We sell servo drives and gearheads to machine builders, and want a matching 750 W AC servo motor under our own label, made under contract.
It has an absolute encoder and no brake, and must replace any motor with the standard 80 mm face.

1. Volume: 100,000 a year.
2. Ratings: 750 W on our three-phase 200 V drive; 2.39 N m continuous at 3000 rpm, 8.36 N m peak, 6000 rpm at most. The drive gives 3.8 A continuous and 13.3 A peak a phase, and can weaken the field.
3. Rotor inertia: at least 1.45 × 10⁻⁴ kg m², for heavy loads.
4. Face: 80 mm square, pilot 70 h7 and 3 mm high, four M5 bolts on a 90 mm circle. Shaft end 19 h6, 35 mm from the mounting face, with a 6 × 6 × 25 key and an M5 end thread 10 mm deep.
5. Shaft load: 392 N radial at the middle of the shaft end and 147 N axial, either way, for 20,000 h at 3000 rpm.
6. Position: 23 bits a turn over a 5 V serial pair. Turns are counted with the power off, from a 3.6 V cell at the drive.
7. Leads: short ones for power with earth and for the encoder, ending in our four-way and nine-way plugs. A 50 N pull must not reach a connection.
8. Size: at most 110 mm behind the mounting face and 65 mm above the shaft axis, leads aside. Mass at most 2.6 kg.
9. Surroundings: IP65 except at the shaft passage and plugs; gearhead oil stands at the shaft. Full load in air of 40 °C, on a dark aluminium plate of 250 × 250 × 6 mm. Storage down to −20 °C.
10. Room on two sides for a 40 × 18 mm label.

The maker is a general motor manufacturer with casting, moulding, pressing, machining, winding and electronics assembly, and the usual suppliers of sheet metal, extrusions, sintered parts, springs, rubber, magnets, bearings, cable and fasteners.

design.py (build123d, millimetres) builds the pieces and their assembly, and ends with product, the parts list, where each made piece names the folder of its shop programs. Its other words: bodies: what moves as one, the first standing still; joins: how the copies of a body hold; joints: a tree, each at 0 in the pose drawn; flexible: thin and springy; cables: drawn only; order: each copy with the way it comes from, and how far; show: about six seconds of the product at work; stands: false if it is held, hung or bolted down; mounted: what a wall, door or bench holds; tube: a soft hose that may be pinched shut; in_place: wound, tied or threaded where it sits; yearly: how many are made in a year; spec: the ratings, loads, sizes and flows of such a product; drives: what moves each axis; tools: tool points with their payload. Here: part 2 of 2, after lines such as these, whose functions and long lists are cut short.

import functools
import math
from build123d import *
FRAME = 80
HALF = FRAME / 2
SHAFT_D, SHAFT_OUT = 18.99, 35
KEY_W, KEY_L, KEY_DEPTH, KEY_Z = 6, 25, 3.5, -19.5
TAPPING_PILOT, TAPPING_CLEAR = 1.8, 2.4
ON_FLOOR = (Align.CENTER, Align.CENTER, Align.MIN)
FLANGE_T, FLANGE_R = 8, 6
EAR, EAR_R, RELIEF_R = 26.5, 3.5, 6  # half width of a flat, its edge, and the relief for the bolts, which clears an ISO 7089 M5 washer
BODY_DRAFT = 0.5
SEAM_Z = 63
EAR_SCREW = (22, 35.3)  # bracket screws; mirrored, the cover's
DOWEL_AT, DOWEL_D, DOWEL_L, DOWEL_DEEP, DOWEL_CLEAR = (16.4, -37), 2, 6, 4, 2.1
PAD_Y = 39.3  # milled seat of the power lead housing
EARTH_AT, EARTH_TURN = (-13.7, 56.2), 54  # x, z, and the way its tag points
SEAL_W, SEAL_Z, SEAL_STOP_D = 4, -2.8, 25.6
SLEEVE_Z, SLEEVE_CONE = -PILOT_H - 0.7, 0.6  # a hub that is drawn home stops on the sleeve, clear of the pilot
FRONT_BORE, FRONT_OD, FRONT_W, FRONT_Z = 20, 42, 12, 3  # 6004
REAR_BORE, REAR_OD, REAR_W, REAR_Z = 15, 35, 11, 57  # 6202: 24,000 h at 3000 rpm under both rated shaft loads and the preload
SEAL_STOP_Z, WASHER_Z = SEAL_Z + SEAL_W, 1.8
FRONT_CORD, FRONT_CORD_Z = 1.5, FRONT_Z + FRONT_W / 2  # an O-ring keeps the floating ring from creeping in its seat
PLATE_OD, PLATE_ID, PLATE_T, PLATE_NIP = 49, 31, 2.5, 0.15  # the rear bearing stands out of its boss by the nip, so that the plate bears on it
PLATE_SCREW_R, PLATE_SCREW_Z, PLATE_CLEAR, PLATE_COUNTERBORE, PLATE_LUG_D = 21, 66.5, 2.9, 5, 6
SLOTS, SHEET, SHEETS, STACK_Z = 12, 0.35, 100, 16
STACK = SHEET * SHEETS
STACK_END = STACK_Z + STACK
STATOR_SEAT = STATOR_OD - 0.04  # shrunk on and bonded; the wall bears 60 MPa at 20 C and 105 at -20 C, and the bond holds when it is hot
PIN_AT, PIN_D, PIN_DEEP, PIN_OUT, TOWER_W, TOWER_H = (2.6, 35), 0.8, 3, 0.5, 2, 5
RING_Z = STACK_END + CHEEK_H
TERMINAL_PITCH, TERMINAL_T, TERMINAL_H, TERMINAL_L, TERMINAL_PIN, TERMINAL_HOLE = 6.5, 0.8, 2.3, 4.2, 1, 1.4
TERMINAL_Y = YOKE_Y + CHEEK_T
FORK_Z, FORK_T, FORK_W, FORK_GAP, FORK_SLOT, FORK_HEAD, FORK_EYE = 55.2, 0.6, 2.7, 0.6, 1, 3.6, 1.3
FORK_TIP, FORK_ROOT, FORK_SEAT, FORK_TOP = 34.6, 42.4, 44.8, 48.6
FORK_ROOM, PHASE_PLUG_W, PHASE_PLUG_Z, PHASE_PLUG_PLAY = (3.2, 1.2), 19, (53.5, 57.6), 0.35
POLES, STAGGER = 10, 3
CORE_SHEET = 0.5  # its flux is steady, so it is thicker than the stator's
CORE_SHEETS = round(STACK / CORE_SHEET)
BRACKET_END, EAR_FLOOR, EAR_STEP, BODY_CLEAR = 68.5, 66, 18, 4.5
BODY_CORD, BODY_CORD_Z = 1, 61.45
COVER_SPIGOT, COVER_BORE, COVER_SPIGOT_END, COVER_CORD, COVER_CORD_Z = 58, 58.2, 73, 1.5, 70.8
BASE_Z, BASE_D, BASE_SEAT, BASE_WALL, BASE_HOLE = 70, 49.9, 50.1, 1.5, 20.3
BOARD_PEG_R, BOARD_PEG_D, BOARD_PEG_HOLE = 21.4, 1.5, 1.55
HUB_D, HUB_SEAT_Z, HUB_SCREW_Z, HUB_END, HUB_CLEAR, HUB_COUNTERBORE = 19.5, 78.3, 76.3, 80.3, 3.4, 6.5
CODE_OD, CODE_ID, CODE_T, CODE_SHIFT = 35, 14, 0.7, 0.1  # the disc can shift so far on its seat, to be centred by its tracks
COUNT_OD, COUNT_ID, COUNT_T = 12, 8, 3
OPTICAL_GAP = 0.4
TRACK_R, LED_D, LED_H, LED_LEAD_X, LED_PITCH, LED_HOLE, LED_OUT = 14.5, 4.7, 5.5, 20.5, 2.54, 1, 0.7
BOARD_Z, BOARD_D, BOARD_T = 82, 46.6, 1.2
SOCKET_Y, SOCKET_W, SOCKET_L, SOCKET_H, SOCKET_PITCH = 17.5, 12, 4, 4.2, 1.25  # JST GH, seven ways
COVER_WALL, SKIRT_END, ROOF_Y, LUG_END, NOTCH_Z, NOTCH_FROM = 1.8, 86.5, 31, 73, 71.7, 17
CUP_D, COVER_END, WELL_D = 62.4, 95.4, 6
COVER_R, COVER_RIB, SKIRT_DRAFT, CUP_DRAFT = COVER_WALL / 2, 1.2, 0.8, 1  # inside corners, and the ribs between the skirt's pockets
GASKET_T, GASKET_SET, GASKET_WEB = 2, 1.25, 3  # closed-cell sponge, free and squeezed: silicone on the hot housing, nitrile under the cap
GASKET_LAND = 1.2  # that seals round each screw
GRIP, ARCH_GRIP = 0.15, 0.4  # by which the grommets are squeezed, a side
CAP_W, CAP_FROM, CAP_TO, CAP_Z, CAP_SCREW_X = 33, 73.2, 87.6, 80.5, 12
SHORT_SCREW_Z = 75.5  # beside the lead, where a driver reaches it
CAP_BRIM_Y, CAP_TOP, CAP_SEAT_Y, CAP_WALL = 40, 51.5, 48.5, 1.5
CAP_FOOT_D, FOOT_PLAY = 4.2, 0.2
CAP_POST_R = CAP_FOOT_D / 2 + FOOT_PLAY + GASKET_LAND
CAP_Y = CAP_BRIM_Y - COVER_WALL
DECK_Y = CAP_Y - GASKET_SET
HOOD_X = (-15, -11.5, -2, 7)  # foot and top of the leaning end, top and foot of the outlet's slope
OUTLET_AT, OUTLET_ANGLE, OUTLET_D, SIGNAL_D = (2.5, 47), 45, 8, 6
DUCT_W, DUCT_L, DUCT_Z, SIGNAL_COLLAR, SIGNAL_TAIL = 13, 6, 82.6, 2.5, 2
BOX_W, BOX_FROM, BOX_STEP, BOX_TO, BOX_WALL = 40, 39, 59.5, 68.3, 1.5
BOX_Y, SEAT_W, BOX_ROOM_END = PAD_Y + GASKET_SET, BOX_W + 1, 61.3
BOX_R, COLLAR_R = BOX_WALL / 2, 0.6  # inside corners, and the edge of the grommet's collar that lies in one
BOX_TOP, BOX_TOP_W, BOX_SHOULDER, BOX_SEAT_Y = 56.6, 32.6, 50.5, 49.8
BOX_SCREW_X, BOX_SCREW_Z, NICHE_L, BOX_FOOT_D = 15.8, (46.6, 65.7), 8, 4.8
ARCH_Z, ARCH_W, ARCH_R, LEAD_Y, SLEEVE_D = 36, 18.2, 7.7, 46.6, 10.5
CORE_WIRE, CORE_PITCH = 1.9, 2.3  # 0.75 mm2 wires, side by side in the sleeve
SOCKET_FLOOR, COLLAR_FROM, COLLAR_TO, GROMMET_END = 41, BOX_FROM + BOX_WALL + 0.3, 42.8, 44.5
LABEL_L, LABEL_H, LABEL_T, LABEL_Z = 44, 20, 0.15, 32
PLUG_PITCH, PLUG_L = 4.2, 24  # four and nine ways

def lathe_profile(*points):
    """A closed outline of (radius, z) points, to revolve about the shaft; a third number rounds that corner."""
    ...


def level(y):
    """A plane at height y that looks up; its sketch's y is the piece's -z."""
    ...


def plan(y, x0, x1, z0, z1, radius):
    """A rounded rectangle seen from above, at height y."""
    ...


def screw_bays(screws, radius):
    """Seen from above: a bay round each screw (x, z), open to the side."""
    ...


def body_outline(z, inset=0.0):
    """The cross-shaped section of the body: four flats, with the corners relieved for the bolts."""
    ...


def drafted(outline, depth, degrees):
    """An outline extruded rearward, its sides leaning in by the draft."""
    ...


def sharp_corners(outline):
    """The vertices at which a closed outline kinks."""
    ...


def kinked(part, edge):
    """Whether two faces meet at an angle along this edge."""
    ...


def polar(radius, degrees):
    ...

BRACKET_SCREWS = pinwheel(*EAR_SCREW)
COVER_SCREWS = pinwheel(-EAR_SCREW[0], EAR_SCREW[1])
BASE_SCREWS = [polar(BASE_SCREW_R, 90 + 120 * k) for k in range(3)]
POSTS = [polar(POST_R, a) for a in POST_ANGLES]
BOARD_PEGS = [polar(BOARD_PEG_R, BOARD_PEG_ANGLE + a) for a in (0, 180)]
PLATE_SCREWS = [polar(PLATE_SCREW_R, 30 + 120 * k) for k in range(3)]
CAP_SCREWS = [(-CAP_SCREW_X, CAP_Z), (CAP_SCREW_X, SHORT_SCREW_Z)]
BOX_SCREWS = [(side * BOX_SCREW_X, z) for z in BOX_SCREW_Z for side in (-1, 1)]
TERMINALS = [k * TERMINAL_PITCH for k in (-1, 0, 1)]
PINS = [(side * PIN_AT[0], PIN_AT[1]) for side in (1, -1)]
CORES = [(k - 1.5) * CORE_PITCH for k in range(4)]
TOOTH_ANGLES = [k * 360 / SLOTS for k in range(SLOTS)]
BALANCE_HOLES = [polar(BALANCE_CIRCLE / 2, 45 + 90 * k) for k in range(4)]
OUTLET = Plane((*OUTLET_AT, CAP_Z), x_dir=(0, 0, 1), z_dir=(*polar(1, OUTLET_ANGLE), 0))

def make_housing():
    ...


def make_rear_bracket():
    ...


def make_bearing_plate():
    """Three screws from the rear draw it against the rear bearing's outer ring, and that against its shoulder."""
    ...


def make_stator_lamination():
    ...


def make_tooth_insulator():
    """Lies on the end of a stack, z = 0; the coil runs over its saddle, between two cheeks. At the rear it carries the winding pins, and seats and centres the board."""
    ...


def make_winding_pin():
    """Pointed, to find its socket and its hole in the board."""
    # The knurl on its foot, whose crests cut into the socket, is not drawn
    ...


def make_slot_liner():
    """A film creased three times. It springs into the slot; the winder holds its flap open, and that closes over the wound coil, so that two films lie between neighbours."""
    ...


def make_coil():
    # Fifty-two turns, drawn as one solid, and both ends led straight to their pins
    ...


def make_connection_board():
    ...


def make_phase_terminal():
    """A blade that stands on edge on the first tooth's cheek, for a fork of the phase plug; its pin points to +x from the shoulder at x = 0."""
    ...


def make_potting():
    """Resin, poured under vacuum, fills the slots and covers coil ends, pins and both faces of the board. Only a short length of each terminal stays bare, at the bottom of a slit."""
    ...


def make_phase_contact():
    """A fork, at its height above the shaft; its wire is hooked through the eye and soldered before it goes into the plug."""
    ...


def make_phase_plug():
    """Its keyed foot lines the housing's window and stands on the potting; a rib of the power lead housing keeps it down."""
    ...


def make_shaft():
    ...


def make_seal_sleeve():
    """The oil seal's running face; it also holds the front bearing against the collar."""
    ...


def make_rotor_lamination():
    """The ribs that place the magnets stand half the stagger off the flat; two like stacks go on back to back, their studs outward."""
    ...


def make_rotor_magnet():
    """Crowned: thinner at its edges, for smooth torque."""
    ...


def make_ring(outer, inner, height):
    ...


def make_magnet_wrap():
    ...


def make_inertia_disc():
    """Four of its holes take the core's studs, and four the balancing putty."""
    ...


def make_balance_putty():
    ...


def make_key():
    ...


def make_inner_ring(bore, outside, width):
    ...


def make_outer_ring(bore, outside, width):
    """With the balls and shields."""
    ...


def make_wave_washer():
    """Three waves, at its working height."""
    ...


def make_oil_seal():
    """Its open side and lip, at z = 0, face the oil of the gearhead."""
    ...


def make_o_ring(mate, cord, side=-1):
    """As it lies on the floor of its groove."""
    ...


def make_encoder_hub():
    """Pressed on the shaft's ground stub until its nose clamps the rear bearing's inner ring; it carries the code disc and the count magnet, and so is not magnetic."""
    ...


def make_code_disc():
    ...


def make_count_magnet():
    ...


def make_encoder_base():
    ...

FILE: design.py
def make_led():
    """Infrared, with a collimating lens; its leads are formed to pass round the disc, up to the board."""
    rise = BOARD_Z + BOARD_T + LED_OUT - BASE_Z - BASE_WALL
    with BuildPart() as led:
        Cylinder(LED_D / 2, LED_H, align=ON_FLOOR)
        fillet(led.edges().sort_by(Axis.Z)[-1], 1.2)
        with GridLocations(0, LED_PITCH, 1, 2):
            with Locations((0, 0, 0.8)):
                Box(LED_LEAD_X - TRACK_R, 0.45, 0.45, align=(Align.MIN, Align.CENTER, Align.MIN))
            with Locations((LED_LEAD_X - TRACK_R, 0, 0.8)):
                Box(0.45, 0.45, rise - 0.8, align=ON_FLOOR)
    return led.part


def make_photo_sensor():
    """Photodiode array under its glass grating; it hangs from the board, z = 0, to just above the disc."""
    with BuildPart() as sensor:
        Box(7, 7, 2, align=(Align.CENTER, Align.CENTER, Align.MAX))
        Box(5, 5, BOARD_Z - HUB_SEAT_Z - CODE_T - OPTICAL_GAP, align=(Align.CENTER, Align.CENTER, Align.MAX))
    return sensor.part


def make_encoder_board():
    with BuildPart() as board:
        with BuildSketch():
            Circle(BOARD_D / 2)
            with Locations(*POSTS):
                Circle(TAPPING_CLEAR / 2, mode=Mode.SUBTRACT)
            with Locations((LED_LEAD_X, 0)), GridLocations(0, LED_PITCH, 1, 2):
                Circle(LED_HOLE / 2, mode=Mode.SUBTRACT)
            with Locations(*BOARD_PEGS):
                Circle(BOARD_PEG_HOLE / 2, mode=Mode.SUBTRACT)
        extrude(amount=BOARD_T)
    return board.part


def make_board_socket():
    """Its mouth, at y = 0, looks up; the slot behind the plug takes the key."""
    with BuildPart() as socket:
        Box(SOCKET_W, SOCKET_L, SOCKET_H, align=(Align.CENTER, Align.MAX, Align.MIN))
        with Locations((0, 0, 0.6)):
            Box(SOCKET_W - 1.6, SOCKET_L - 1, 2.8, align=(Align.CENTER, Align.MAX, Align.MIN), mode=Mode.SUBTRACT)
            Box(4.1, SOCKET_L - 1, SOCKET_H, align=(Align.CENTER, Align.MAX, Align.MIN), mode=Mode.SUBTRACT)
    return socket.part


def make_board_plug():
    with BuildPart() as plug:
        with Locations((0, 1 - SOCKET_L, 0.6)):
            Box(SOCKET_W - 1.6, 5.7, 2.8, align=(Align.CENTER, Align.MIN, Align.MIN))
            Box(4, 5, 3.6, align=(Align.CENTER, Align.MIN, Align.MIN))
    return plug.part


# Covers and lead outlets

@functools.cache
def cover_outside():
    """The cover's skin, before it is hollowed."""
    with BuildPart() as skin:
        # Skirt, in line with the body; behind the upper lugs it steps down to a roof
        add(drafted(body_outline(BRACKET_END, 0.1), SKIRT_END - BRACKET_END, SKIRT_DRAFT))
        fillet(skin.faces().sort_by(Axis.Z)[-1].edges(), 1.2)
        # Round cup over the encoder
        root, top = [CUP_D / 2 - (z - BRACKET_END) * math.tan(math.radians(CUP_DRAFT)) for z in (SKIRT_END, COVER_END)]
        revolve(lathe_profile((0, SKIRT_END - 1), (root + 2, SKIRT_END - 1), (root + 2, SKIRT_END), (root, SKIRT_END, COVER_R), (top, COVER_END, 3), (0, COVER_END)), Axis.Z)
        with BuildSketch(Plane.YZ):
            Polygon((ROOF_Y + 0.2, LUG_END), (HALF + 1, LUG_END), (HALF + 1, SKIRT_END + 1), (ROOF_Y - 0.1, SKIRT_END + 1), align=None)
        extrude(amount=EAR + 2, both=True, mode=Mode.SUBTRACT)
        # Pedestal of the lead cap
        extrude(plan(DECK_Y, -CAP_W / 2, CAP_W / 2, LUG_END - 2, CAP_TO, 1.5), amount=-14, taper=-1)
    return skin.part


def skirt_hollow(shallow):
    """A pocket between skirt and cup, with rounded corners: the deep one, or the shallow one under the pedestal."""
    upward = (Align.CENTER, Align.MIN)
    with BuildPart() as pocket:
        with BuildSketch(Plane.XY.offset(BRACKET_END), mode=Mode.PRIVATE) as mouth:
            add(body_outline(0, COVER_WALL))
            Circle(CUP_D / 2 - 0.2, mode=Mode.SUBTRACT)
            with Locations(*COVER_SCREWS):
                Circle(WELL_D / 2 + 1.5, mode=Mode.SUBTRACT)
            if shallow:
                Rectangle(CAP_W - 2 * COVER_RIB, HALF, align=upward, mode=Mode.INTERSECT)
            else:
                Rectangle(CAP_W, HALF, align=upward, mode=Mode.SUBTRACT)
                with Locations((0, ROOF_Y - COVER_WALL)):
                    Rectangle(FRAME, HALF, align=upward, mode=Mode.SUBTRACT)
            fillet(sharp_corners(mouth.wire()), COVER_R + 0.3)
        add(drafted(mouth.sketch, (LUG_END if shallow else SKIRT_END) - BRACKET_END - COVER_WALL, SKIRT_DRAFT))
        fillet(pocket.faces().sort_by(Axis.Z)[-1].edges(), COVER_R)
    return pocket.part


@functools.cache
def cover_rooms():
    """What the core forms: the encoder's room, and the hollows of the skirt and the lugs."""
    r = COVER_BORE / 2 + 0.02
    with BuildPart() as rooms:
        revolve(lathe_profile((0, BRACKET_END), (r + 0.5, BRACKET_END), (r, BRACKET_END + 0.9), (r - 0.03, COVER_SPIGOT_END + 0.3), (r - 0.4, COVER_END - 3.2), (r - 1.6, COVER_END - 2), (0, COVER_END - 2)), Axis.Z)
        add([skirt_hollow(shallow) for shallow in (False, True)])
        # Notches over the heads of the bracket's screws, and the holes for the cover's own
        with BuildSketch(Plane.XY.offset(BRACKET_END)):
            with PolarLocations(0, 4), Locations((NOTCH_FROM + 6.5, EAR_SCREW[1] + 2.7)):
                RectangleRounded(13, 13, 2)
        extrude(amount=NOTCH_Z - BRACKET_END, taper=2)
        with Locations(*[(x, y, BRACKET_END) for x, y in COVER_SCREWS]):
            Cone(1.8, 1.7, LUG_END - BRACKET_END, align=ON_FLOOR)
    return rooms.part


@functools.cache
def cover_duct():
    """What the slide forms: the tub under the lead cap, with two screw posts and the window for the wires."""
    with BuildPart() as duct:
        with BuildSketch(level(DECK_Y)):
            with Locations((0, -(CAP_FROM + CAP_TO) / 2)):
                RectangleRounded(CAP_W - 2 * COVER_WALL, CAP_TO - CAP_FROM - 2 * COVER_WALL, 0.8)
            add(screw_bays(CAP_SCREWS, CAP_POST_R), mode=Mode.SUBTRACT)
        extrude(amount=-9, taper=1)
        with Locations((0, 0, CAP_Z)):
            Cylinder(CUP_D / 2 - 0.2, 20, mode=Mode.SUBTRACT)
        extrude(plan(DECK_Y, -DUCT_W / 2, DUCT_W / 2, DUCT_Z - DUCT_L / 2, DUCT_Z + DUCT_L / 2, 1), amount=-11, taper=1)
        with BuildSketch(level(DECK_Y)):
            with Locations(*[(x, -z) for x, z in CAP_SCREWS]):
                Circle(TAPPING_PILOT / 2)
        extrude(amount=-7.5, taper=0.5)
    return duct.part


def make_rear_cover():
    with BuildPart() as cover:
        add(cover_outside())
        add(cover_rooms(), mode=Mode.SUBTRACT)
        add(cover_duct(), mode=Mode.SUBTRACT)
        # Wells for its screws
        with BuildSketch(Plane.XY.offset(LUG_END)):
            with Locations(*COVER_SCREWS[1:]):
                Circle(WELL_D / 2)
        extrude(amount=SKIRT_END - LUG_END + 1, taper=-0.6, mode=Mode.SUBTRACT)
    return cover.part


def hood(inset):
    """The cap's hood, or with an inset its room: it leans at one end, and slopes to the outlet at the other."""
    foot, top, ridge, eaves = HOOD_X
    drop = (eaves - ridge) * math.tan(math.radians(OUTLET_ANGLE))
    with BuildPart() as solid:
        extrude(plan(CAP_Y, foot - 1, eaves + 0.1 - inset, CAP_FROM + 0.6 + inset, CAP_TO - 0.6 - inset, 2 - inset), amount=CAP_TOP - CAP_Y - inset, taper=1)
        with BuildSketch(Plane.XY.offset(CAP_FROM)):
            Polygon((foot + inset, CAP_Y), (eaves + CAP_TOP - CAP_Y - drop - 1.4 * inset, CAP_Y), (ridge - 1 - 1.4 * inset, CAP_TOP + 1), (top + 0.6 + inset, CAP_TOP + 1), (foot + 0.8 + inset, CAP_SEAT_Y), align=None)
        extrude(amount=CAP_TO - CAP_FROM, mode=Mode.INTERSECT)
    return solid.part


@functools.cache
def cap_room():
    with BuildPart() as room:
        add(hood(CAP_WALL))
        # Post under the sunk screw, and the wall round its niche
        extrude(plan(CAP_TOP, -CAP_W, CAP_POST_R - CAP_SCREW_X, CAP_Z - CAP_POST_R, CAP_Z + CAP_POST_R, CAP_POST_R - 0.1), amount=CAP_Y - CAP_TOP, taper=0.7, mode=Mode.SUBTRACT)
        extrude(plan(CAP_TOP, -CAP_W, 3.9 - CAP_SCREW_X, CAP_FROM - 5, CAP_TO + 5, 1), amount=CAP_SEAT_Y - CAP_WALL - CAP_TOP, taper=2, mode=Mode.SUBTRACT)
    return room.part


def make_lead_cap():
    with BuildPart() as cap:
        extrude(plan(CAP_Y, -CAP_W / 2, CAP_W / 2, CAP_FROM, CAP_TO, 1.5), amount=COVER_WALL, taper=2)
        add(hood(0))
        add(cap_room(), mode=Mode.SUBTRACT)
        extrude(plan(CAP_SEAT_Y, -CAP_W, 2.4 - CAP_SCREW_X, CAP_FROM - 5, CAP_Z + 3, 2), amount=5, taper=-3, mode=Mode.SUBTRACT)
        # Feet that set the gasket's squeeze, and the screw holes through them
        with BuildSketch(level(CAP_Y)):
            with Locations(*[(x, -z) for x, z in CAP_SCREWS]):
                Circle(CAP_FOOT_D / 2)
        extrude(amount=-GASKET_SET, taper=2)
        with BuildSketch(level(DECK_Y)):
            with Locations(*[(x, -z) for x, z in CAP_SCREWS]):
                Circle(TAPPING_CLEAR / 2 + 0.1)
        extrude(amount=CAP_SEAT_Y - DECK_Y, taper=0.5, mode=Mode.SUBTRACT)
        with BuildSketch(OUTLET.offset(-CAP_WALL - 0.1)):
            Circle(OUTLET_D / 2)
        extrude(amount=CAP_WALL + 1, taper=-1, mode=Mode.SUBTRACT)
    return cap.part


def make_cap_gasket():
    bay = CAP_FOOT_D / 2 + FOOT_PLAY
    with BuildPart() as gasket:
        with BuildSketch():
            with Locations((0, -(CAP_FROM + CAP_TO) / 2)):
                RectangleRounded(CAP_W, CAP_TO - CAP_FROM, 1.5)
                RectangleRounded(DUCT_W, CAP_TO - CAP_FROM - 6.2, 1, mode=Mode.SUBTRACT)
            add(screw_bays(CAP_SCREWS[:1], bay), mode=Mode.SUBTRACT)
            with Locations((CAP_SCREW_X - bay, -SHORT_SCREW_Z - bay)):
                RectangleRounded(10, 10, bay, align=(Align.MIN, Align.MIN), mode=Mode.SUBTRACT)
        extrude(amount=GASKET_T)
    return gasket.part


def make_signal_grommet():
    """Moulded onto the lead's jacket. z = 0 is the cap's outer face; the collar takes a pull into the wall, and a lip snaps out over it."""
    r, bore, inside = OUTLET_D / 2 + GRIP, SIGNAL_D / 2, -CAP_WALL
    collar, tail = inside - SIGNAL_COLLAR, inside - SIGNAL_COLLAR - SIGNAL_TAIL
    with BuildPart() as grommet:
        revolve(lathe_profile((bore, tail), (bore + 0.8, tail), (r, collar), (r + 0.65, collar), (r + 0.65, inside), (r, inside), (r, 0.05), (r + 0.35, 0.05), (r + 0.35, 0.5), (r - 0.3, 1.5), (bore, 1.5)), Axis.Z)
    return grommet.part


def arch(z, grow=0.0):
    """The outline of the power grommet, and of its gate in the wall."""
    with BuildSketch(Plane.XY.offset(z)) as outline:
        with BuildLine():
            lean = math.degrees(math.atan2(ARCH_W / 2 - ARCH_R, LEAD_Y - BOX_Y))
            x, y = polar(ARCH_R + grow, lean)
            foot = x + (LEAD_Y + y - BOX_Y) * math.tan(math.radians(lean))
            Polyline((-x, LEAD_Y + y), (-foot, BOX_Y), (foot, BOX_Y), (x, LEAD_Y + y))
            ThreePointArc((x, LEAD_Y + y), (0, LEAD_Y + ARCH_R + grow), (-x, LEAD_Y + y))
        make_face()
    return outline.sketch


def box_shape(inset):
    """The power lead housing's chamber, or with an inset its room: a block with bevelled shoulders."""
    half = BOX_W / 2 - inset
    with BuildPart() as solid:
        extrude(plan(BOX_Y, -half, half, BOX_FROM + inset, BOX_STEP - inset, BOX_R + 0.35 if inset else 1.2), amount=BOX_TOP - BOX_Y - inset, taper=1)
        with BuildSketch(Plane.XY.offset(BOX_FROM - 1)):
            Polygon((half, BOX_SHOULDER - 0.6 - 0.3 * inset), (half + 1, BOX_TOP), (BOX_TOP_W / 2 - 1.17 * inset, BOX_TOP), align=None)
            mirror(about=Plane.YZ)
        extrude(amount=BOX_TO - BOX_FROM, mode=Mode.SUBTRACT)
    return solid.part


def box_chamber():
    """The high part of the room, between the walls round the two niches and behind them."""
    with BuildPart() as chamber:
        add(box_shape(BOX_WALL))
        for x0, x1 in ((BOX_SCREW_X, BOX_W), (-BOX_W, -BOX_SCREW_X)):
            extrude(plan(BOX_TOP, x0 - 4.6, x1 + 4.6, BOX_FROM - 5, BOX_SCREW_Z[0] + NICHE_L / 2 + BOX_WALL, 3), amount=BOX_Y - BOX_TOP, taper=1, mode=Mode.SUBTRACT)
        fillet([edge for edge in chamber.edges() if edge.center().Y > BOX_Y + 0.1 and kinked(chamber.part, edge)], BOX_R)
    return chamber.part


def low_room(half, z0, z1, screws=()):
    """A room one wall under the screws' seats, round their posts."""
    with BuildPart() as room:
        with BuildSketch(level(BOX_Y), mode=Mode.PRIVATE) as mouth:
            with Locations((0, -(z0 + z1) / 2)):
                Rectangle(2 * half, z1 - z0)
            if screws:
                add(screw_bays(screws, BOX_FOOT_D / 2 + FOOT_PLAY + GASKET_LAND - 0.15), mode=Mode.SUBTRACT)
            fillet(sharp_corners(mouth.wire()), BOX_R + 0.25)
        extrude(mouth.sketch, amount=BOX_SEAT_Y - BOX_WALL - BOX_Y)
        draft([face for face in room.faces() if abs(face.normal_at().Y) < 0.1], level(BOX_Y), 1)
        fillet(room.faces().sort_by(Axis.Y)[-1].edges(), BOX_R)
    return room.part


@functools.cache
def box_rooms():
    with BuildPart() as rooms:
        add(box_chamber())
        # The room goes on under the niches and the ledge, past the phase plug and the earth screw; behind it the ledge is hollow
        add(low_room(BOX_W / 2 - BOX_WALL, BOX_FROM + BOX_WALL, BOX_ROOM_END, BOX_SCREWS[:2]))
        add(low_room(BOX_SCREW_X - 2.9, BOX_ROOM_END + BOX_WALL, BOX_TO - BOX_WALL))
        # Rib over the phase plug and its forks
        extrude(plan(FORK_TOP + 0.15, -PHASE_PLUG_W / 2, PHASE_PLUG_W / 2, FORK_Z - 0.5, FORK_Z + 0.5, 0.4), amount=BOX_TOP - FORK_TOP, taper=-0.6, mode=Mode.SUBTRACT)
        fillet(rooms.edges(Select.NEW), BOX_R / 2)
        extrude(arch(BOX_FROM - 1, -ARCH_GRIP), amount=BOX_WALL + 1.6)
    return rooms.part


def make_power_lead_housing():
    z = BOX_SCREW_Z[0]
    with BuildPart() as box:
        add(box_shape(0))
        chamfer([edge for edge in box.faces().sort_by(Axis.Y)[-1].edges().filter_by(Axis.X)], 0.9)
        extrude(plan(BOX_Y, -BOX_W / 2, BOX_W / 2, BOX_STEP - 5, BOX_TO, 1.2), amount=BOX_SEAT_Y - BOX_Y, taper=1)
        add(box_rooms(), mode=Mode.SUBTRACT)
        for x0, x1 in ((BOX_SCREW_X, BOX_W), (-BOX_W, -BOX_SCREW_X)):
            extrude(plan(BOX_SEAT_Y, x0 - 3, x1 + 3, z - NICHE_L / 2, z + NICHE_L / 2, 2), amount=8, taper=-1, mode=Mode.SUBTRACT)
        # Feet that set the gasket's squeeze, and the screw holes through them
        with BuildSketch(level(BOX_Y)):
            with Locations(*[(x, -z) for x, z in BOX_SCREWS]):
                Circle(BOX_FOOT_D / 2)
        extrude(amount=-GASKET_SET, taper=2)
        with BuildSketch(level(PAD_Y)):
            with Locations(*[(x, -z) for x, z in BOX_SCREWS]):
                Circle(3 / 2)
        extrude(amount=BOX_SEAT_Y - PAD_Y, taper=0.6, mode=Mode.SUBTRACT)
        # Dimple in the top
        with Locations(level(BOX_TOP)), Locations((0, -z)):
            Cone(1, 1.4, 0.4, align=(Align.CENTER, Align.CENTER, Align.MAX), mode=Mode.SUBTRACT)
    return box.part


def make_box_gasket():
    """Self-adhesive; the rim of the milled seat places it. Its window leaves about 1 mm round the earth screw and the phase plug."""
    half, bay = SEAT_W / 2 - 0.1, BOX_FOOT_D / 2 + FOOT_PLAY
    with BuildSketch() as window:
        with Locations((0, -BOX_FROM - GASKET_WEB - 1)):
            Rectangle(2 * (half - GASKET_WEB), BOX_SCREW_Z[1] - bay - BOX_FROM - 2 * GASKET_WEB - 1, align=(Align.CENTER, Align.MAX))
        add(screw_bays(BOX_SCREWS[:2], bay + GASKET_WEB), mode=Mode.SUBTRACT)
        fillet([v for v in window.vertices() if abs(v.X) > half - GASKET_WEB - 0.1 or -v.Y < BOX_SCREW_Z[0]], 0.8)
    with BuildPart() as gasket:
        with BuildSketch() as flat:
            with Locations((0, -(BOX_FROM + BOX_TO) / 2)):
                Rectangle(2 * half, BOX_TO - BOX_FROM)
            with Locations((0, 0.4 - ARCH_Z)):
                Rectangle(ARCH_W, 5, align=(Align.CENTER, Align.MAX))
            with Locations(*[(math.copysign(BOX_SCREW_X + 5, x), -z - 5) for x, z in BOX_SCREWS[2:]]):
                Rectangle(2 * bay + 10, 2 * bay + 10, mode=Mode.SUBTRACT)
            fillet(flat.vertices(), 1)
            add(screw_bays(BOX_SCREWS[:2], bay), mode=Mode.SUBTRACT)
            add(window.sketch, mode=Mode.SUBTRACT)
        extrude(amount=GASKET_T)
    return gasket.part


def power_lead_end(out):
    """The end of the sleeve and the four wires that come out of it, standing so far beyond the grommet."""
    with BuildPart() as lead:
        with Locations((0, LEAD_Y, ARCH_Z - out)):
            Cylinder(SLEEVE_D / 2, SOCKET_FLOOR - ARCH_Z + out, align=ON_FLOOR)
            with Locations(*[(x, 0) for x in CORES]):
                Cylinder(CORE_WIRE / 2, GROMMET_END - ARCH_Z + 2 * out, align=ON_FLOOR)
    return lead.part


def make_power_grommet():
    """Moulded onto the sleeve and each of the four wires, which it seals and anchors; its collar takes a pull into the wall."""
    with BuildPart() as grommet:
        extrude(arch(COLLAR_FROM, 0.7), amount=COLLAR_TO - COLLAR_FROM)
        fillet(grommet.faces().sort_by(Axis.Z)[0].edges().sort_by(Axis.Y)[1:], COLLAR_R)
        extrude(arch(ARCH_Z), amount=COLLAR_FROM - ARCH_Z)
        fillet(grommet.faces().sort_by(Axis.Z)[0].edges().sort_by(Axis.Y)[1:], 0.8)
        with BuildSketch(Plane.XY.offset(COLLAR_TO)), Locations((0, LEAD_Y)):
            SlotCenterToCenter(2 * CORES[-1], CORE_WIRE + 3)
        extrude(amount=GROMMET_END - COLLAR_TO)
        add(power_lead_end(1), mode=Mode.SUBTRACT)
    return grommet.part


def make_earth_tag():
    thick, bend, tail, wide = 0.3, 4.5, 4.5, 3
    with BuildPart() as tag:
        with BuildSketch():
            Circle(5.5 / 2)
            Rectangle(bend, wide, align=(Align.MIN, Align.CENTER))
            Circle(3.2 / 2, mode=Mode.SUBTRACT)
        extrude(amount=thick)
        with BuildSketch(Plane.XY.moved(Location((bend, 0, 0), (0, -70, 0)))):
            Rectangle(tail - wide / 2, wide, align=(Align.MIN, Align.CENTER))
            with Locations((tail - wide / 2, 0)):
                Circle(wide / 2)
                Circle(0.7, mode=Mode.SUBTRACT)
        extrude(amount=thick)
    return tag.part


def make_label():
    with BuildPart() as label:
        with BuildSketch():
            RectangleRounded(LABEL_L, LABEL_H, 0.6)
        extrude(amount=LABEL_T)
    return label.part


# Leads

# Corners of the power lead's way, with the radius of its bend there
SLEEVE_WAY = [((0, LEAD_Y, SOCKET_FLOOR), 0), ((0, LEAD_Y, 23.5), 11.5), ((25, 48, 22.5), 12), ((35, 37, 48), 25), ((58, 18, 70), 40), ((59, SLEEVE_D / 2 - HALF, 92), 28), ((59, SLEEVE_D / 2 - HALF, 122), 0)]
POWER_PLUG_AT, SIGNAL_PLUG_AT = (59, 136), (80, 140)  # x, z on the floor


def rounded_way(corners):
    """Straights and arcs through a list of (corner, radius)."""
    points, edges = [Vector(p) for p, _ in corners], []
    last = points[0]
    for before, corner, after, (_, radius) in zip(points, points[1:], points[2:], corners[1:]):
        into, out = (corner - before).normalized(), (after - corner).normalized()
        back = radius * math.tan(math.radians(into.get_angle(out) / 2))
        edges += [Edge.make_line(last, corner - into * back), Edge.make_tangent_arc(corner - into * back, into, corner + out * back)]
        last = corner + out * back
    return Wire([*edges, Edge.make_line(last, points[-1])])


def make_lead_sleeve():
    with BuildPart() as sleeve:
        with BuildSketch(Plane(SLEEVE_WAY[0][0], z_dir=(0, 0, -1))):
            Circle(SLEEVE_D / 2)
            Circle(SLEEVE_D / 2 - 0.8, mode=Mode.SUBTRACT)
        sweep(path=rounded_way(SLEEVE_WAY))
    return sleeve.part


def make_plug(rows):
    """Lies on y = 0, its wires enter at z = 0; one silo is square, so that it mates one way only."""
    side = rows * PLUG_PITCH + 1.4
    with BuildPart() as plug:
        with BuildSketch(), Locations((0, side / 2)):
            RectangleRounded(side, side, 0.6)
        extrude(amount=PLUG_L - 9)
        with BuildSketch(Plane.XY.offset(PLUG_L - 9)), Locations((0, side / 2)):
            with GridLocations(PLUG_PITCH, PLUG_PITCH, rows, rows) as silos:
                RectangleRounded(3.5, 3.5, 1.4)
            with Locations(silos.local_locations[0]):
                Rectangle(3.5, 3.5)
        extrude(amount=9)
        with Locations((0, side / 2, PLUG_L)), GridLocations(PLUG_PITCH, PLUG_PITCH, rows, rows):
            Hole(1.1, 8)
        # Latch
        with BuildSketch(Plane.YZ):
            Polygon((side, 8), (side + 1.5, 8), (side + 2, 2), (side + 3, 2), (side + 2.6, 22), (side + 0.8, 21), (side + 0.8, 19.5), (side + 1.5, 19.5), (side + 1.5, 10), (side, 10), align=None)
        extrude(amount=1.8, both=True)
    return plug.part


# Screws: the head bears on z = 0, the shank points to -z

def make_cap_screw(d, length):
    head, socket = {2.5: (4.5, 2), 3: (5.5, 2.5), 4: (7, 3)}[d]
    with BuildPart() as screw:
        revolve(lathe_profile((0, -length), (0.38 * d, -length), (d / 2, 0.12 * d - length), (d / 2, 0), (head / 2, 0), (head / 2, 0.9 * d), (head / 2 - 0.1 * d, d), (0, d)), Axis.Z)
        with BuildSketch(Plane.XY.offset(d)):
            RegularPolygon(socket / 2, 6, major_radius=False)
        extrude(amount=-0.55 * d, mode=Mode.SUBTRACT)
    return screw.part


def make_pan_screw(d, length):
    head, high = {2.2: (4.2, 1.8), 2.5: (5, 2.1), 3: (5.6, 2.4)}[d]
    tip, point = (0.2, 0.8 * d) if d == 2.2 else (0.38 * d, 0.12 * d)
    with BuildPart() as screw:
        revolve(lathe_profile((0, -length), (tip, -length), (d / 2, point - length), (d / 2, 0), (head / 2, 0), (head / 2, high), (0, high)), Axis.Z)
        fillet(screw.edges().sort_by(Axis.Z)[-1], 0.55 * high)
        with BuildSketch(Plane.XY.offset(high)):
            Rectangle(0.55 * head, 0.14 * head)
            Rectangle(0.14 * head, 0.55 * head)
        extrude(amount=-0.55 * high, mode=Mode.SUBTRACT)
    return screw.part


def make_dowel():
    with BuildPart() as dowel:
        add(make_ring(DOWEL_D, 0, DOWEL_L))
        chamfer(dowel.edges().filter_by(GeomType.CIRCLE), 0.2)
    return dowel.part



MOTOR = Plane((0, 0, HALF), x_dir=(-1, 0, 0), z_dir=(0, 1, 0))


def at(z, x=0, y=0, turn=0):
    """A place on the motor, with the piece's z to the rear."""
    return Location(MOTOR) * Rot(0, 0, turn) * Pos(x, y, z)


def on_top(x, y, z):
    """A place on the motor, with the piece's z upward."""
    return at(z, x, y) * Rot(-90, 0, 0)


def spot(x, y, z):
    return [round(v, 2) for v in (-x, z, y + HALF)]


def way(x, y, z):
    return [round(v, 3) for v in (-x, z, y)]


if __name__ == "__main__":
    stator_sheet, insulator, liner, coil, terminal = make_stator_lamination(), make_tooth_insulator(), make_slot_liner(), make_coil(), make_phase_terminal()
    rotor_sheet, magnet, putty, label = make_rotor_lamination(), make_rotor_magnet(), make_balance_putty(), make_label()
    pin, contact, plate_screw = make_winding_pin(), make_phase_contact(), make_cap_screw(2.5, 12)
    bracket_screw, cover_screw, box_screw, base_screw, board_screw = make_cap_screw(4, 12), make_pan_screw(3, 10), make_pan_screw(2.5, 14), make_pan_screw(2.5, 6), make_pan_screw(2.2, 6.5)
    front, rear, over, middle = (FRONT_BORE, FRONT_OD, FRONT_W), (REAR_BORE, REAR_OD, REAR_W), Rot(0, 180, 0), STACK_Z + STACK / 2
    label_x = HALF - (LABEL_Z - FLANGE_T) * math.tan(math.radians(BODY_DRAFT))
    assembly = Compound(children=[
        at(0) * make_housing(),  # Housing-1
        at(0) * make_rear_bracket(),  # Rear bracket-1
        at(0) * make_rear_cover(),  # Rear cover-1
        at(0) * make_power_lead_housing(),  # Power lead housing-1
        at(0) * make_lead_cap(),  # Encoder lead cap-1
        *[at(STACK_Z + k * SHEET, turn=a) * stator_sheet for a in TOOTH_ANGLES for k in range(SHEETS)],  # Stator lamination
        *[place * insulator for a in TOOTH_ANGLES for place in (at(STACK_Z, turn=a) * over, at(STACK_END, turn=a))],  # Tooth insulator
        *[at(STACK_END + TOWER_H - PIN_DEEP, x, y, a) * pin for a in TOOTH_ANGLES for x, y in PINS],  # Winding pin
        *[place * liner for a in TOOTH_ANGLES for place in (at(middle, turn=a), at(middle, turn=a) * over)],  # Slot liner
        *[at(middle, turn=a) * coil for a in TOOTH_ANGLES],  # Coil
        at(RING_Z) * make_connection_board(),  # Connection board-1
        *[at(RING_Z, x + TERMINAL_T / 2, TERMINAL_Y) * Rot(0, -90, 0) * terminal for x in TERMINALS],  # Phase terminal
        at(0) * make_potting(),  # Potting-1
        at(0) * make_shaft(),  # Shaft-1
        at(KEY_Z, SHAFT_D / 2 - KEY_DEPTH) * Rot(0, 90, 0) * make_key(),  # Key-1
        at(SLEEVE_Z) * make_seal_sleeve(),  # Seal sleeve-1
        *[(at(STACK_Z + (k + 1) * CORE_SHEET) * Rot(180, 0, 0) if k < CORE_SHEETS / 2 else at(STACK_Z + k * CORE_SHEET)) * rotor_sheet for k in range(CORE_SHEETS)],  # Rotor lamination
        *[at(z + 0.1, turn=k * 360 / POLES + shift) * magnet for z, shift in ((STACK_Z, STAGGER / 2), (middle, -STAGGER / 2)) for k in range(POLES)],  # Rotor magnet
        at(STACK_Z) * make_magnet_wrap(),  # Magnet wrap-1
        at(STACK_END) * make_inertia_disc(),  # Inertia disc-1
        *[at(z, *hole) * putty for z, hole in ((STACK_Z, BALANCE_HOLES[0]), (STACK_END, BALANCE_HOLES[1]))],  # Balance putty
        at(FRONT_Z) * make_inner_ring(*front),  # Front bearing inner ring-1
        at(FRONT_Z) * make_outer_ring(*front),  # Front bearing outer ring-1

        at(REAR_Z) * make_inner_ring(*rear),  # Rear bearing inner ring-1
        at(REAR_Z) * make_outer_ring(*rear),  # Rear bearing outer ring-1
        at(WASHER_Z) * make_wave_washer(),  # Wave washer-1
        at(FRONT_CORD_Z) * make_o_ring(FRONT_OD, FRONT_CORD, 1),  # Bearing O-ring-1
        at(REAR_Z - PLATE_T) * make_bearing_plate(),  # Bearing plate-1
        *[at(PLATE_SCREW_Z, x, y) * plate_screw for x, y in PLATE_SCREWS],  # Plate screw
        at(SEAL_Z) * make_oil_seal(),  # Oil seal-1
        at(BODY_CORD_Z) * make_o_ring(STATOR_SEAT, BODY_CORD),  # Body O-ring-1
        at(COVER_CORD_Z) * make_o_ring(COVER_BORE, COVER_CORD),  # Cover O-ring-1
        at(SEAM_Z - DOWEL_L / 2, *DOWEL_AT) * make_dowel(),  # Dowel-1
        *[at(EAR_FLOOR, x, y) * bracket_screw for x, y in BRACKET_SCREWS],  # Bracket screw
        *[at(LUG_END, x, y) * cover_screw for x, y in COVER_SCREWS],  # Cover screw
        at(0) * make_encoder_hub(),  # Encoder hub-1
        at(HUB_SCREW_Z) * make_cap_screw(3, 8),  # Hub screw-1
        at(HUB_SEAT_Z) * make_code_disc(),  # Code disc-1
        at(HUB_END - COUNT_T) * make_count_magnet(),  # Count magnet-1
        at(0) * make_encoder_base(),  # Encoder base-1
        *[at(BASE_Z + BASE_WALL, x, y) * base_screw for x, y in BASE_SCREWS],  # Base screw
        at(BASE_Z + BASE_WALL, TRACK_R) * make_led(),  # Encoder LED-1
        at(BOARD_Z) * make_encoder_board(),  # Encoder board-1
        at(BOARD_Z, TRACK_R) * make_photo_sensor(),  # Photo sensor-1
        at(BOARD_Z + BOARD_T, 0, SOCKET_Y) * make_board_socket(),  # Board socket-1
        at(BOARD_Z + BOARD_T, 0, SOCKET_Y) * make_board_plug(),  # Board plug-1
        *[at(BOARD_Z + BOARD_T, x, y) * board_screw for x, y in POSTS],  # Board screw
        on_top(CAP_SCREW_X, CAP_BRIM_Y, SHORT_SCREW_Z) * make_pan_screw(2.2, 9.5),  # Short cap screw-1
        on_top(-CAP_SCREW_X, CAP_SEAT_Y, CAP_Z) * make_pan_screw(2.2, 16),  # Long cap screw-1
        on_top(0, DECK_Y - (GASKET_T - GASKET_SET) / 2, 0) * make_cap_gasket(),  # Cap gasket-1
        at(0) * Location(OUTLET) * make_signal_grommet(),  # Signal grommet-1
        on_top(0, PAD_Y - (GASKET_T - GASKET_SET) / 2, 0) * make_box_gasket(),  # Box gasket-1
        at(0) * make_power_grommet(),  # Power grommet-1
        at(0) * make_phase_plug(),  # Phase plug-1
        *[at(FORK_Z - FORK_T / 2, x) * contact for x in TERMINALS],  # Phase contact
        *[on_top(x, BOX_SEAT_Y, z) * box_screw for x, z in BOX_SCREWS],  # Box screw
        on_top(EARTH_AT[0], PAD_Y, EARTH_AT[1]) * Rot(0, 0, EARTH_TURN) * make_earth_tag(),  # Earth tag-1
        on_top(EARTH_AT[0], PAD_Y + 0.3, EARTH_AT[1]) * make_pan_screw(3, 4),  # Earth screw-1
        at(0) * make_lead_sleeve(),  # Power lead sleeve-1
        at(POWER_PLUG_AT[1], POWER_PLUG_AT[0], -HALF) * make_plug(2),  # Power plug-1
        at(SIGNAL_PLUG_AT[1], SIGNAL_PLUG_AT[0], -HALF) * make_plug(3),  # Encoder plug-1
        *[at(LABEL_Z, label_x, turn=a) * Rot(0, 90 - BODY_DRAFT, 0) * label for a in (180, 0)],  # Label
    ])


def copies(name, count, first=1):
    return [f"{name}-{k}" for k in range(first, first + count)]


def put(names, side, travel):
    return {"put": [names] if isinstance(names, str) else names, "from": side, "travel": travel}


def stack_group(name, sheets, side):
    """The die presses each blank onto the one before, so that a stack leaves the press as one part."""
    return {"group": name, "steps": [{"put": sheets[:1]}, *[put(sheet, side, 2) for sheet in sheets[1:]]]}


def interlocks(sheets):
    return [[a, b, "press"] for a, b in zip(sheets, sheets[1:])]


def tooth_sheets(k):
    return copies("Stator lamination", SHEETS, k * SHEETS + 1)


def tooth_steps(k):
    """One stator segment: its stack is insulated and wound, and the winder wraps both ends of the wire on their pins."""
    turn = TOOTH_ANGLES[k]
    return [{"put": [f"@stack {k + 1}"]}, put(f"Tooth insulator-{2 * k + 1}", FRONT, 5), put(f"Tooth insulator-{2 * k + 2}", REAR, 5), put(copies("Winding pin", 2, 2 * k + 1), REAR, 6),
            put(f"Slot liner-{2 * k + 1}", way(*polar(1, turn), 0), 8), put(f"Slot liner-{2 * k + 2}", way(*polar(-1, turn), 0), 8), {"put": [f"Coil-{k + 1}"], "in_place": "wound"}]


def tooth_joins(k):
    sheets, coil = tooth_sheets(k), f"Coil-{k + 1}"
    return [*interlocks(sheets), [sheets[SHEETS // 2], "Housing-1", "glue"], [coil, "Potting-1", "glue"],
            *[[pin, *other] for pin in copies("Winding pin", 2, 2 * k + 1) for other in ([f"Tooth insulator-{2 * k + 2}", "press"], [coil, "solder"], ["Connection board-1", "solder"])]]


def stations(path, count, across=0.0, up=0.0, upright=(0, 1, 0)):
    """Points and directions along a lead, off its middle by across and up."""
    points = []
    for k in range(count + 1):
        ahead = path % (k / count)
        side = ahead.cross(Vector(upright)).normalized()
        points.append(["frame", spot(*(path @ (k / count) + side * across + side.cross(ahead) * up)), way(*ahead)])
    return points


def station(point, direction):
    return ["frame", spot(*point), way(*direction)]


def power_wire(start, core, finish):
    """From its contact or tag through grommet and sleeve to its hole in the plug."""
    x = CORES[core]
    end = (POWER_PLUG_AT[0] - math.copysign(PLUG_PITCH / 2, x), PLUG_PITCH + 0.7 - HALF + (PLUG_PITCH / 2 if core in (1, 2) else -PLUG_PITCH / 2), POWER_PLUG_AT[1])
    return {"d": CORE_WIRE, "finish": finish, "through": [start, station((x, LEAD_Y, GROMMET_END), (0, 0, -1)), *stations(rounded_way(SLEEVE_WAY), 28, x), station(end, (0, 0, 1))]}


def phase_start(x):
    return station((x, LEAD_Y, FORK_Z - FORK_T / 2), (0, 0, -1))


def earth_start():
    x, z = polar(1, -EARTH_TURN)
    return station((EARTH_AT[0] + 5.5 * x, PAD_Y + 3, EARTH_AT[1] + 5.5 * z), (x, 0.3, z))


def signal_wire(k, finish):
    """From its contact in the board's plug, round the loop that lets the cover be lifted aside, into the encoder lead."""
    x, z, place = (3 - k) * SOCKET_PITCH, BOARD_Z + BOARD_T + 2, polar(0.85, 60 * k) if k < 6 else (0, 0)
    bend = (LOOP_Z - z) / 2
    return {"d": 0.8, "finish": finish, "through": [station((x, SOCKET_Y + 2.7, z), (0, 1, 0)), station((x, SOCKET_Y + 2.7 + bend, z + bend), (0, 0, 1)), station((x, SOCKET_Y + 2.7, LOOP_Z), (0, -1, 0)),
                                                    *stations(rounded_way(LOOP_WAY), 36, *place, upright=(-1, 0, 1))]}


def on_outlet(distance):
    """A point on the encoder lead's axis, from the cap's outer face."""
    return tuple(OUTLET.from_local_coords((0, 0, distance)))


REAR, FRONT, UP = [0, 1, 0], [0, -1, 0], [0, 0, 1]
LOOP_Z, JACKET_END = 91, -6.5
LOOP_WAY = [((0, 6, LOOP_Z), 0), ((0, -8, LOOP_Z), 7), ((16, -8, LOOP_Z), 7), ((16, 18, LOOP_Z - 1), 7), ((8, 25.5, DUCT_Z + 2.4), 7), ((-3.5, 26.8, DUCT_Z), 4), (on_outlet(-9.5), 5), (on_outlet(JACKET_END), 0)]
SIGNAL_WAY = [(on_outlet(JACKET_END), 0), (on_outlet(15), 18), ((70, 26, 96), 30), ((SIGNAL_PLUG_AT[0], 7 - HALF, 106), 22), ((SIGNAL_PLUG_AT[0], 7 - HALF, SIGNAL_PLUG_AT[1]), 0)]
ROTOR_SHEETS, MAGNETS = copies("Rotor lamination", CORE_SHEETS), copies("Rotor magnet", 2 * POLES)
FRONT_SHEETS, REAR_SHEETS, CONTACTS = ROTOR_SHEETS[:CORE_SHEETS // 2], ROTOR_SHEETS[CORE_SHEETS // 2:], copies("Phase contact", 3)
BLACK = "#1c1c1e plastic"

product = {
    "name": "AC servo motor 750 W, 80 mm frame",
    "yearly": 100000,
    "pieces": {
        "Housing": {"folder": "housing", "material": "aluminium A380", "finish": "aluminium"},
        "Rear bracket": {"folder": "rear_bracket", "material": "aluminium A380", "finish": "aluminium"},
        "Rear cover": {"folder": "rear_cover", "material": "PBT-GF30 V0", "finish": BLACK},
        "Power lead housing": {"folder": "power_lead_housing", "material": "PBT-GF30 V0", "finish": BLACK},
        "Encoder lead cap": {"folder": "encoder_lead_cap", "material": "PBT-GF30 V0", "finish": BLACK},
        "Stator lamination": {"folder": "stator_lamination", "material": "electrical steel M270-35A", "finish": "dark steel"},
        "Tooth insulator": {"folder": "tooth_insulator", "material": "PBT-GF30 V0", "finish": "#e8e0c8 plastic"},
        "Slot liner": {"folder": "slot_liner", "material": "PET", "finish": "white plastic"},
        "Coil": {"bought": "enamelled copper winding wire 0.65 mm, grade 2, class H, 52 turns on the tooth, 0.29 ohm", "material": "copper", "finish": "copper", "grams": 16},
        "Winding pin": {"bought": "press-in solder pin 0.8 x 6.1 with a knurled foot, brass, tinned", "material": "brass, tinned", "finish": "tinned", "grams": 0.03},
        "Connection board": {"folder": "connection_board", "material": "FR4", "finish": "green plastic"},
        "Phase terminal": {"folder": "phase_terminal", "material": "brass C260", "finish": "tinned"},
        "Phase plug": {"folder": "phase_plug", "material": "PBT-GF30 V0", "finish": "#e8e0c8 plastic"},
        "Phase contact": {"folder": "phase_contact", "material": "phosphor bronze", "finish": "tinned", "flexible": True},
        "Potting": {"bought": "heat-conducting epoxy potting resin, class F", "material": "epoxy resin", "finish": "#9a968c plastic", "grams": 50},
        "Shaft": {"folder": "shaft", "material": "steel C45", "finish": "bright steel"},
        "Key": {"bought": "parallel key DIN6885 A 6 x 6 x 25, steel C45", "material": "steel C45", "finish": "bright steel", "grams": 6.7},
        "Seal sleeve": {"folder": "seal_sleeve", "material": "stainless steel 420", "finish": "bright steel"},
        "Rotor lamination": {"folder": "rotor_lamination", "material": "electrical steel M400-50A", "finish": "dark steel"},
        "Rotor magnet": {"bought": "arc magnet NdFeB N42SH 13.4 x 17.3 x 2.5, crowned, nickel plated", "material": "neodymium", "finish": "nickel", "grams": 4},
        "Magnet wrap": {"bought": "resin-bonded glass fibre banding tape 0.2", "material": "glass fibre", "finish": "clear", "grams": 2},
        "Inertia disc": {"folder": "inertia_disc", "material": "steel DC01", "finish": "zinc steel"},
        "Balance putty": {"bought": "epoxy balancing putty", "material": "epoxy resin", "finish": "blue plastic", "grams": 0.05},
        # Both bearings have two shields (2Z) and a life fill of polyurea grease for 160 C
        "Front bearing inner ring": {"bought": "BEARING 6004"},
        "Front bearing outer ring": {"bought": "BEARING 6004"},
        "Rear bearing inner ring": {"bought": "BEARING 6202"},
        "Rear bearing outer ring": {"bought": "BEARING 6202"},
        "Wave washer": {"bought": "wave spring washer for bearing 6004, 41.4 x 35 x 0.4, free height 3.5, 75 N", "material": "spring steel", "finish": "bright steel", "grams": 1.2, "flexible": True},
        "Bearing O-ring": {"bought": "ORING 41.5x1.5", "material": "rubber FKM"},
        "Bearing plate": {"folder": "bearing_plate", "material": "structural steel S355", "finish": "zinc steel"},
        "Plate screw": {"bought": "ISO4762 M2.5x12"},
        "Oil seal": {"bought": "narrow rotary shaft seal 22 x 28 x 4, fkm", "material": "rubber FKM", "finish": "black rubber", "grams": 2.5},
        "Body O-ring": {"bought": "ORING 74x1", "material": "rubber FKM"},
        "Cover O-ring": {"bought": "ORING 55x1.5", "material": "rubber FKM"},
        "Dowel": {"bought": "ISO2338 2x6"},
        "Bracket screw": {"bought": "ISO4762 M4x12", "finish": "blackened steel"},
        "Cover screw": {"bought": "ISO7045 M3x10", "finish": "blackened steel"},
        "Encoder hub": {"folder": "encoder_hub", "material": "stainless steel 303", "finish": "stainless steel"},
        "Hub screw": {"bought": "ISO4762 M3x8", "finish": "stainless steel"},
        "Code disc": {"bought": "glass encoder code disc 35 x 14 x 0.7, chrome tracks, absolute", "material": "glass", "finish": "clear", "grams": 1.4},
        "Count magnet": {"bought": "ring magnet 12 x 8 x 3, magnetised across, neodymium N35SH", "material": "neodymium", "finish": "nickel", "grams": 1.4},
        "Encoder base": {"folder": "encoder_base", "material": "PPS-GF40", "finish": "#3a3a3c plastic"},
        "Base screw": {"bought": "ISO7045 M2.5x6"},
        "Encoder LED": {"bought": "infrared LED 850 nm 20 mA with collimating lens, 4.7 mm can, formed leads", "finish": "gold", "grams": 0.3},
        "Encoder board": {"folder": "encoder_board", "material": "FR4", "finish": "green plastic"},
        "Photo sensor": {"bought": "optical encoder chip with grating, 23 bit, 3.3 V, 7 x 7", "finish": "black plastic", "grams": 0.3},
        "Board socket": {"bought": "JST GH board socket, 7 ways, side entry, 1 A", "material": "PA6", "finish": "white plastic", "grams": 0.3},
        "Board plug": {"bought": "JST GH plug, 7 ways, keyed, 1 A", "material": "PA6", "finish": "white plastic", "grams": 0.2},
        "Board screw": {"bought": "TAPPING 2.2x6.5"},
        "Short cap screw": {"bought": "TAPPING 2.2x9.5", "finish": "blackened steel"},
        "Long cap screw": {"bought": "TAPPING 2.2x16", "finish": "blackened steel"},
        "Cap gasket": {"folder": "cap_gasket", "material": "foam", "finish": "black rubber"},
        "Signal grommet": {"folder": "signal_grommet", "material": "TPU", "finish": "black rubber"},
        "Box gasket": {"folder": "box_gasket", "material": "foam", "finish": "black rubber"},
        "Power grommet": {"folder": "power_grommet", "material": "TPU", "finish": "black rubber"},
        "Box screw": {"bought": "ISO7045 M2.5x14", "finish": "blackened steel"},
        "Earth tag": {"bought": "shakeproof earth solder tag M3, toothed, tail bent up", "material": "brass, tinned", "finish": "tinned", "grams": 0.1},
        "Earth screw": {"bought": "ISO7045 M3x4"},
        "Power lead sleeve": {"bought": "soft PVC insulating sleeving 10.5 x 0.8, 600 V", "material": "soft PVC", "finish": "black rubber", "grams": 7, "tube": SLEEVE_D, "flexible": True},
        "Power plug": {"bought": "power plug, 4.2 pitch, 4 ways, keyed, with high-current crimp pins, 600 V 13.5 A", "material": "PA6", "finish": "white plastic", "grams": 3},
        "Encoder plug": {"bought": "mini universal plug, 9 ways, keyed, with crimp pins", "material": "PA6", "finish": "white plastic", "grams": 5},
        "Label": {"folder": "label", "material": "PET", "finish": "#dfe1e4 plastic"},
    },
    "bodies": {
        "frame": ["Housing-1"],
        "rotor": ["Shaft-1", "Key-1", "Seal sleeve-1", *ROTOR_SHEETS, *MAGNETS, "Magnet wrap-1", "Inertia disc-1", *copies("Balance putty", 2), "Front bearing inner ring-1", "Rear bearing inner ring-1",
                  "Encoder hub-1", "Hub screw-1", "Code disc-1", "Count magnet-1"],
    },
    "joins": [
        *[join for k in range(SLOTS) for join in tooth_joins(k)],
        *[[terminal, "Connection board-1", "solder"] for terminal in copies("Phase terminal", 3)],
        *[[contact, "Phase plug-1", "press"] for contact in CONTACTS],
        *[[contact, terminal, "clamp"] for contact, terminal in zip(CONTACTS, copies("Phase terminal", 3))],
        *interlocks(FRONT_SHEETS), *interlocks(REAR_SHEETS),
        [FRONT_SHEETS[0], "Shaft-1", "glue"], [REAR_SHEETS[0], "Shaft-1", "glue"],
        *[[magnet, (FRONT_SHEETS if k < POLES else REAR_SHEETS)[1], "glue"] for k, magnet in enumerate(MAGNETS)],
        *[["Magnet wrap-1", magnet, "glue"] for magnet in MAGNETS],
        ["Inertia disc-1", ROTOR_SHEETS[-1], "glue"],
        ["Balance putty-1", ROTOR_SHEETS[1], "glue"], ["Balance putty-2", "Inertia disc-1", "glue"],
        ["Key-1", "Shaft-1", "press"],  # tight in its P9 keyway, both drawn at 6
        ["Seal sleeve-1", "Shaft-1", "press"],
        ["Front bearing inner ring-1", "Shaft-1", "press"], ["Rear bearing inner ring-1", "Shaft-1", "press"],
        ["Encoder hub-1", "Shaft-1", "press"], ["Encoder base-1", "Rear bracket-1", "press"],
        ["Oil seal-1", "Housing-1", "press"], ["Dowel-1", "Housing-1", "press"],  # both are sold oversize, and drawn at their bores' size
        # Locking compound on the machine screws; it also seals the two holes that go through the housing's wall
        ["Hub screw-1", "Shaft-1", "glue"],
        *[[screw, "Bearing plate-1", "glue"] for screw in copies("Plate screw", 3)],
        *[[screw, "Housing-1", "glue"] for screw in copies("Bracket screw", 4) + copies("Box screw", 2)],
        *[[screw, "Rear bracket-1", "glue"] for screw in copies("Cover screw", 4) + copies("Base screw", 3) + copies("Box screw", 2, 3)],
        ["Code disc-1", "Encoder hub-1", "glue"], ["Count magnet-1", "Encoder hub-1", "glue"],
        ["Encoder LED-1", "Encoder base-1", "glue"], ["Encoder LED-1", "Encoder board-1", "solder"],
        ["Photo sensor-1", "Encoder board-1", "solder"], ["Board socket-1", "Encoder board-1", "solder"],
        ["Board plug-1", "Board socket-1", "press"],  # it latches; the latch is not drawn
        ["Power lead sleeve-1", "Power grommet-1", "overmould"], ["Signal grommet-1", "Encoder lead cap-1", "snap"],
        *[[label, "Housing-1", "glue"] for label in copies("Label", 2)],
    ],
    "joints": [{"name": "shaft", "type": "hinge", "on": "frame", "moves": "rotor", "at": spot(0, 0, 0), "axis": FRONT}],
    # With warm magnets, 208 turns a phase give 0.642 N m per A at the shaft: 3.8 A rated, 13.3 A peak; 3000 rpm rated, 6000 at most, with the drive weakening the field
    "drives": [{"joint": "shaft", "by": ["Coil-1", "Rotor magnet-1"], "rated": 2.39, "peak": 8.36, "speed": 36000, "brake": False}],
    "tools": [{"on": "Shaft-1", "at": spot(0, 0, -SHAFT_OUT / 2), "payload_kg": 40}],  # the shaft's rated side load of 392 N, as a mass
    # Supply rails, all from the separate servo drive, which also holds the fuses, the overload model, the stop circuit (safe torque off) and the dynamic brake:
    #   200 V three-phase, 3.8 A rated, 13.3 A peak: power plug, red, white and black wires, phase contacts, phase terminals, connection board, winding pins, twelve coils in star
    #   protective earth: power plug, green and yellow wire, earth tag on the housing
    #   5 V, 0.15 A: encoder plug, encoder lead, board plug, encoder board; one regulator gives 3.3 V to LED, memory and line driver
    #   3.6 V, 30 uA from the backup cell at the drive: encoder lead, resistor and blocking diode, a 2.5 V regulator, controller and turn counter; 5 V takes over when it is on, and the controller then warns of a cell under 3.2 V
    #   position goes back on the lead's RS-485 pair, inside its shield, and a TVS array at the board's socket clamps both lines; the motor has no brake and no fan
    "cables": [
        power_wire(phase_start(TERMINALS[1]), 2, "red plastic"),
        power_wire(phase_start(TERMINALS[0]), 1, "white plastic"),
        power_wire(phase_start(TERMINALS[2]), 3, "black plastic"),
        power_wire(earth_start(), 0, "#7fb52a plastic"),
        {"d": SIGNAL_D, "finish": "black rubber", "through": stations(rounded_way(SIGNAL_WAY), 40)},
        *[signal_wire(k, f"{colour} plastic") for k, colour in enumerate(["white", "black", "blue", "purple", "red", "pink", "green"])],
    ],
    "order": [
        *[stack_group(f"stack {k + 1}", tooth_sheets(k), REAR) for k in range(SLOTS)],
        stack_group("front stack", FRONT_SHEETS[::-1], FRONT), stack_group("rear stack", REAR_SHEETS, REAR),
        *[{"group": f"tooth {k + 1}", "steps": tooth_steps(k)} for k in range(SLOTS)],
        {"group": "star point", "steps": [{"put": ["Connection board-1"]}, put(copies("Phase terminal", 3), FRONT, 5)]},
        {"group": "stator", "steps": [{"put": ["@tooth 1"]}, *[put(f"@tooth {k + 1}", REAR, 55) for k in range(1, SLOTS)], put("@star point", REAR, 10), {"put": ["Potting-1"], "in_place": "poured"}]},
        {"group": "rotor", "steps": [
            {"put": ["Shaft-1"]}, put("@front stack", REAR, 62), put("@rear stack", REAR, 45), put(MAGNETS[:POLES], FRONT, 20), put(MAGNETS[POLES:], REAR, 20), put("Inertia disc-1", REAR, 25),
            {"put": ["Magnet wrap-1"], "in_place": "wound"}, put("Balance putty-1", FRONT, 5), put("Balance putty-2", REAR, 5),
            put(["Front bearing inner ring-1", "Front bearing outer ring-1"], FRONT, 55), put("Seal sleeve-1", FRONT, 42)]},
        {"group": "bracket", "steps": [
            {"put": ["Rear bracket-1"]}, put(["Rear bearing inner ring-1", "Rear bearing outer ring-1"], FRONT, 16), put("Bearing plate-1", FRONT, 6), put(copies("Plate screw", 3), REAR, 20),
            put("Body O-ring-1", FRONT, 10), put("Cover O-ring-1", REAR, 6)]},
        {"group": "hub", "steps": [{"put": ["Encoder hub-1"]}, put("Count magnet-1", REAR, 5)]},
        # The shaft's front end stands on the anvil; the rear bearing is pressed on by its inner ring and the hub by the disc's seat, so that no force passes through the balls
        {"group": "rotor in bracket", "steps": [{"put": ["@rotor"]}, put("@bracket", REAR, 22), put("@hub", REAR, 20), put("Hub screw-1", REAR, 20)]},
        {"group": "board", "steps": [{"put": ["Encoder board-1"]}, put("Photo sensor-1", FRONT, 5), put("Board socket-1", REAR, 5)]},
        {"group": "signal outlet", "steps": [{"put": ["Encoder lead cap-1"]}, {"put": ["Signal grommet-1"], "path": [way(*polar(-4, OUTLET_ANGLE), 0), [0, 0, -14]]}]},
        {"group": "power lead", "steps": [{"put": ["Power lead sleeve-1"]}, put("Power grommet-1", REAR, 8)]},
        {"group": "phase plug", "steps": [{"put": ["Phase plug-1"]}, put(CONTACTS, UP, 15)]},
        {"put": ["Housing-1"]},
        put("Wave washer-1", REAR, 65), put("Bearing O-ring-1", REAR, 58), put("Dowel-1", REAR, 6), put("@stator", REAR, 58),
        put("@rotor in bracket", REAR, 102), put(copies("Bracket screw", 4), REAR, 15),
        put("Box gasket-1", UP, 5), put("@power lead", UP, 10), put("@phase plug", UP, 10), put("Earth tag-1", UP, 12), put("Earth screw-1", UP, 12),
        put("Power lead housing-1", UP, 20), put(copies("Box screw", 4), UP, 24), put("Power plug-1", REAR, 10),
        put("Encoder base-1", REAR, 15), put(copies("Base screw", 3), REAR, 20), put("Encoder LED-1", REAR, 14),
        # The shaft is turned in its own bearings while a camera centres the disc's tracks to 0.003 (45 arc seconds); then its adhesive is cured by light
        put("Code disc-1", REAR, 8),
        put("@board", REAR, 8), put(copies("Board screw", 3), REAR, 10), put("Board plug-1", UP, 10),
        put("Rear cover-1", REAR, 25), put(copies("Cover screw", 4), REAR, 28),
        put("Cap gasket-1", UP, 5), put("@signal outlet", UP, 8), put(["Short cap screw-1", "Long cap screw-1"], UP, 22), put("Encoder plug-1", REAR, 10),
        put("Oil seal-1", FRONT, 40), put("Key-1", way(1, 0, 0), 8), put("Label-1", way(-1, 0, 0), 3), put("Label-2", way(1, 0, 0), 3),
    ],
    "show": [{"move": {"shaft": 180}, "seconds": 1.2}, {"move": {"shaft": -90}, "seconds": 1.3}, {"move": {"shaft": 1080}, "seconds": 3.5, "steady": True}],
    "stands": False, "mounted": ["Housing-1"],
    "spec": {
        # the IP number leaves out the shaft's passage and the two plugs
        "grams": 2300, "volts": 200, "watts": 750, "ip": 65,
        "mates": [["Housing-1", "PCD 90"], ["Shaft-1", "M5"]],
        "loads": [{"on": "Shaft-1", "newtons": 392, "way": [0, 0, -1], "at": spot(0, 0, -SHAFT_OUT / 2)}, {"on": "Shaft-1", "newtons": 147, "way": REAR, "at": spot(0, 0, -SHAFT_OUT)},
                  {"joint": "shaft", "newton_metres": 8.36}],
    },
}
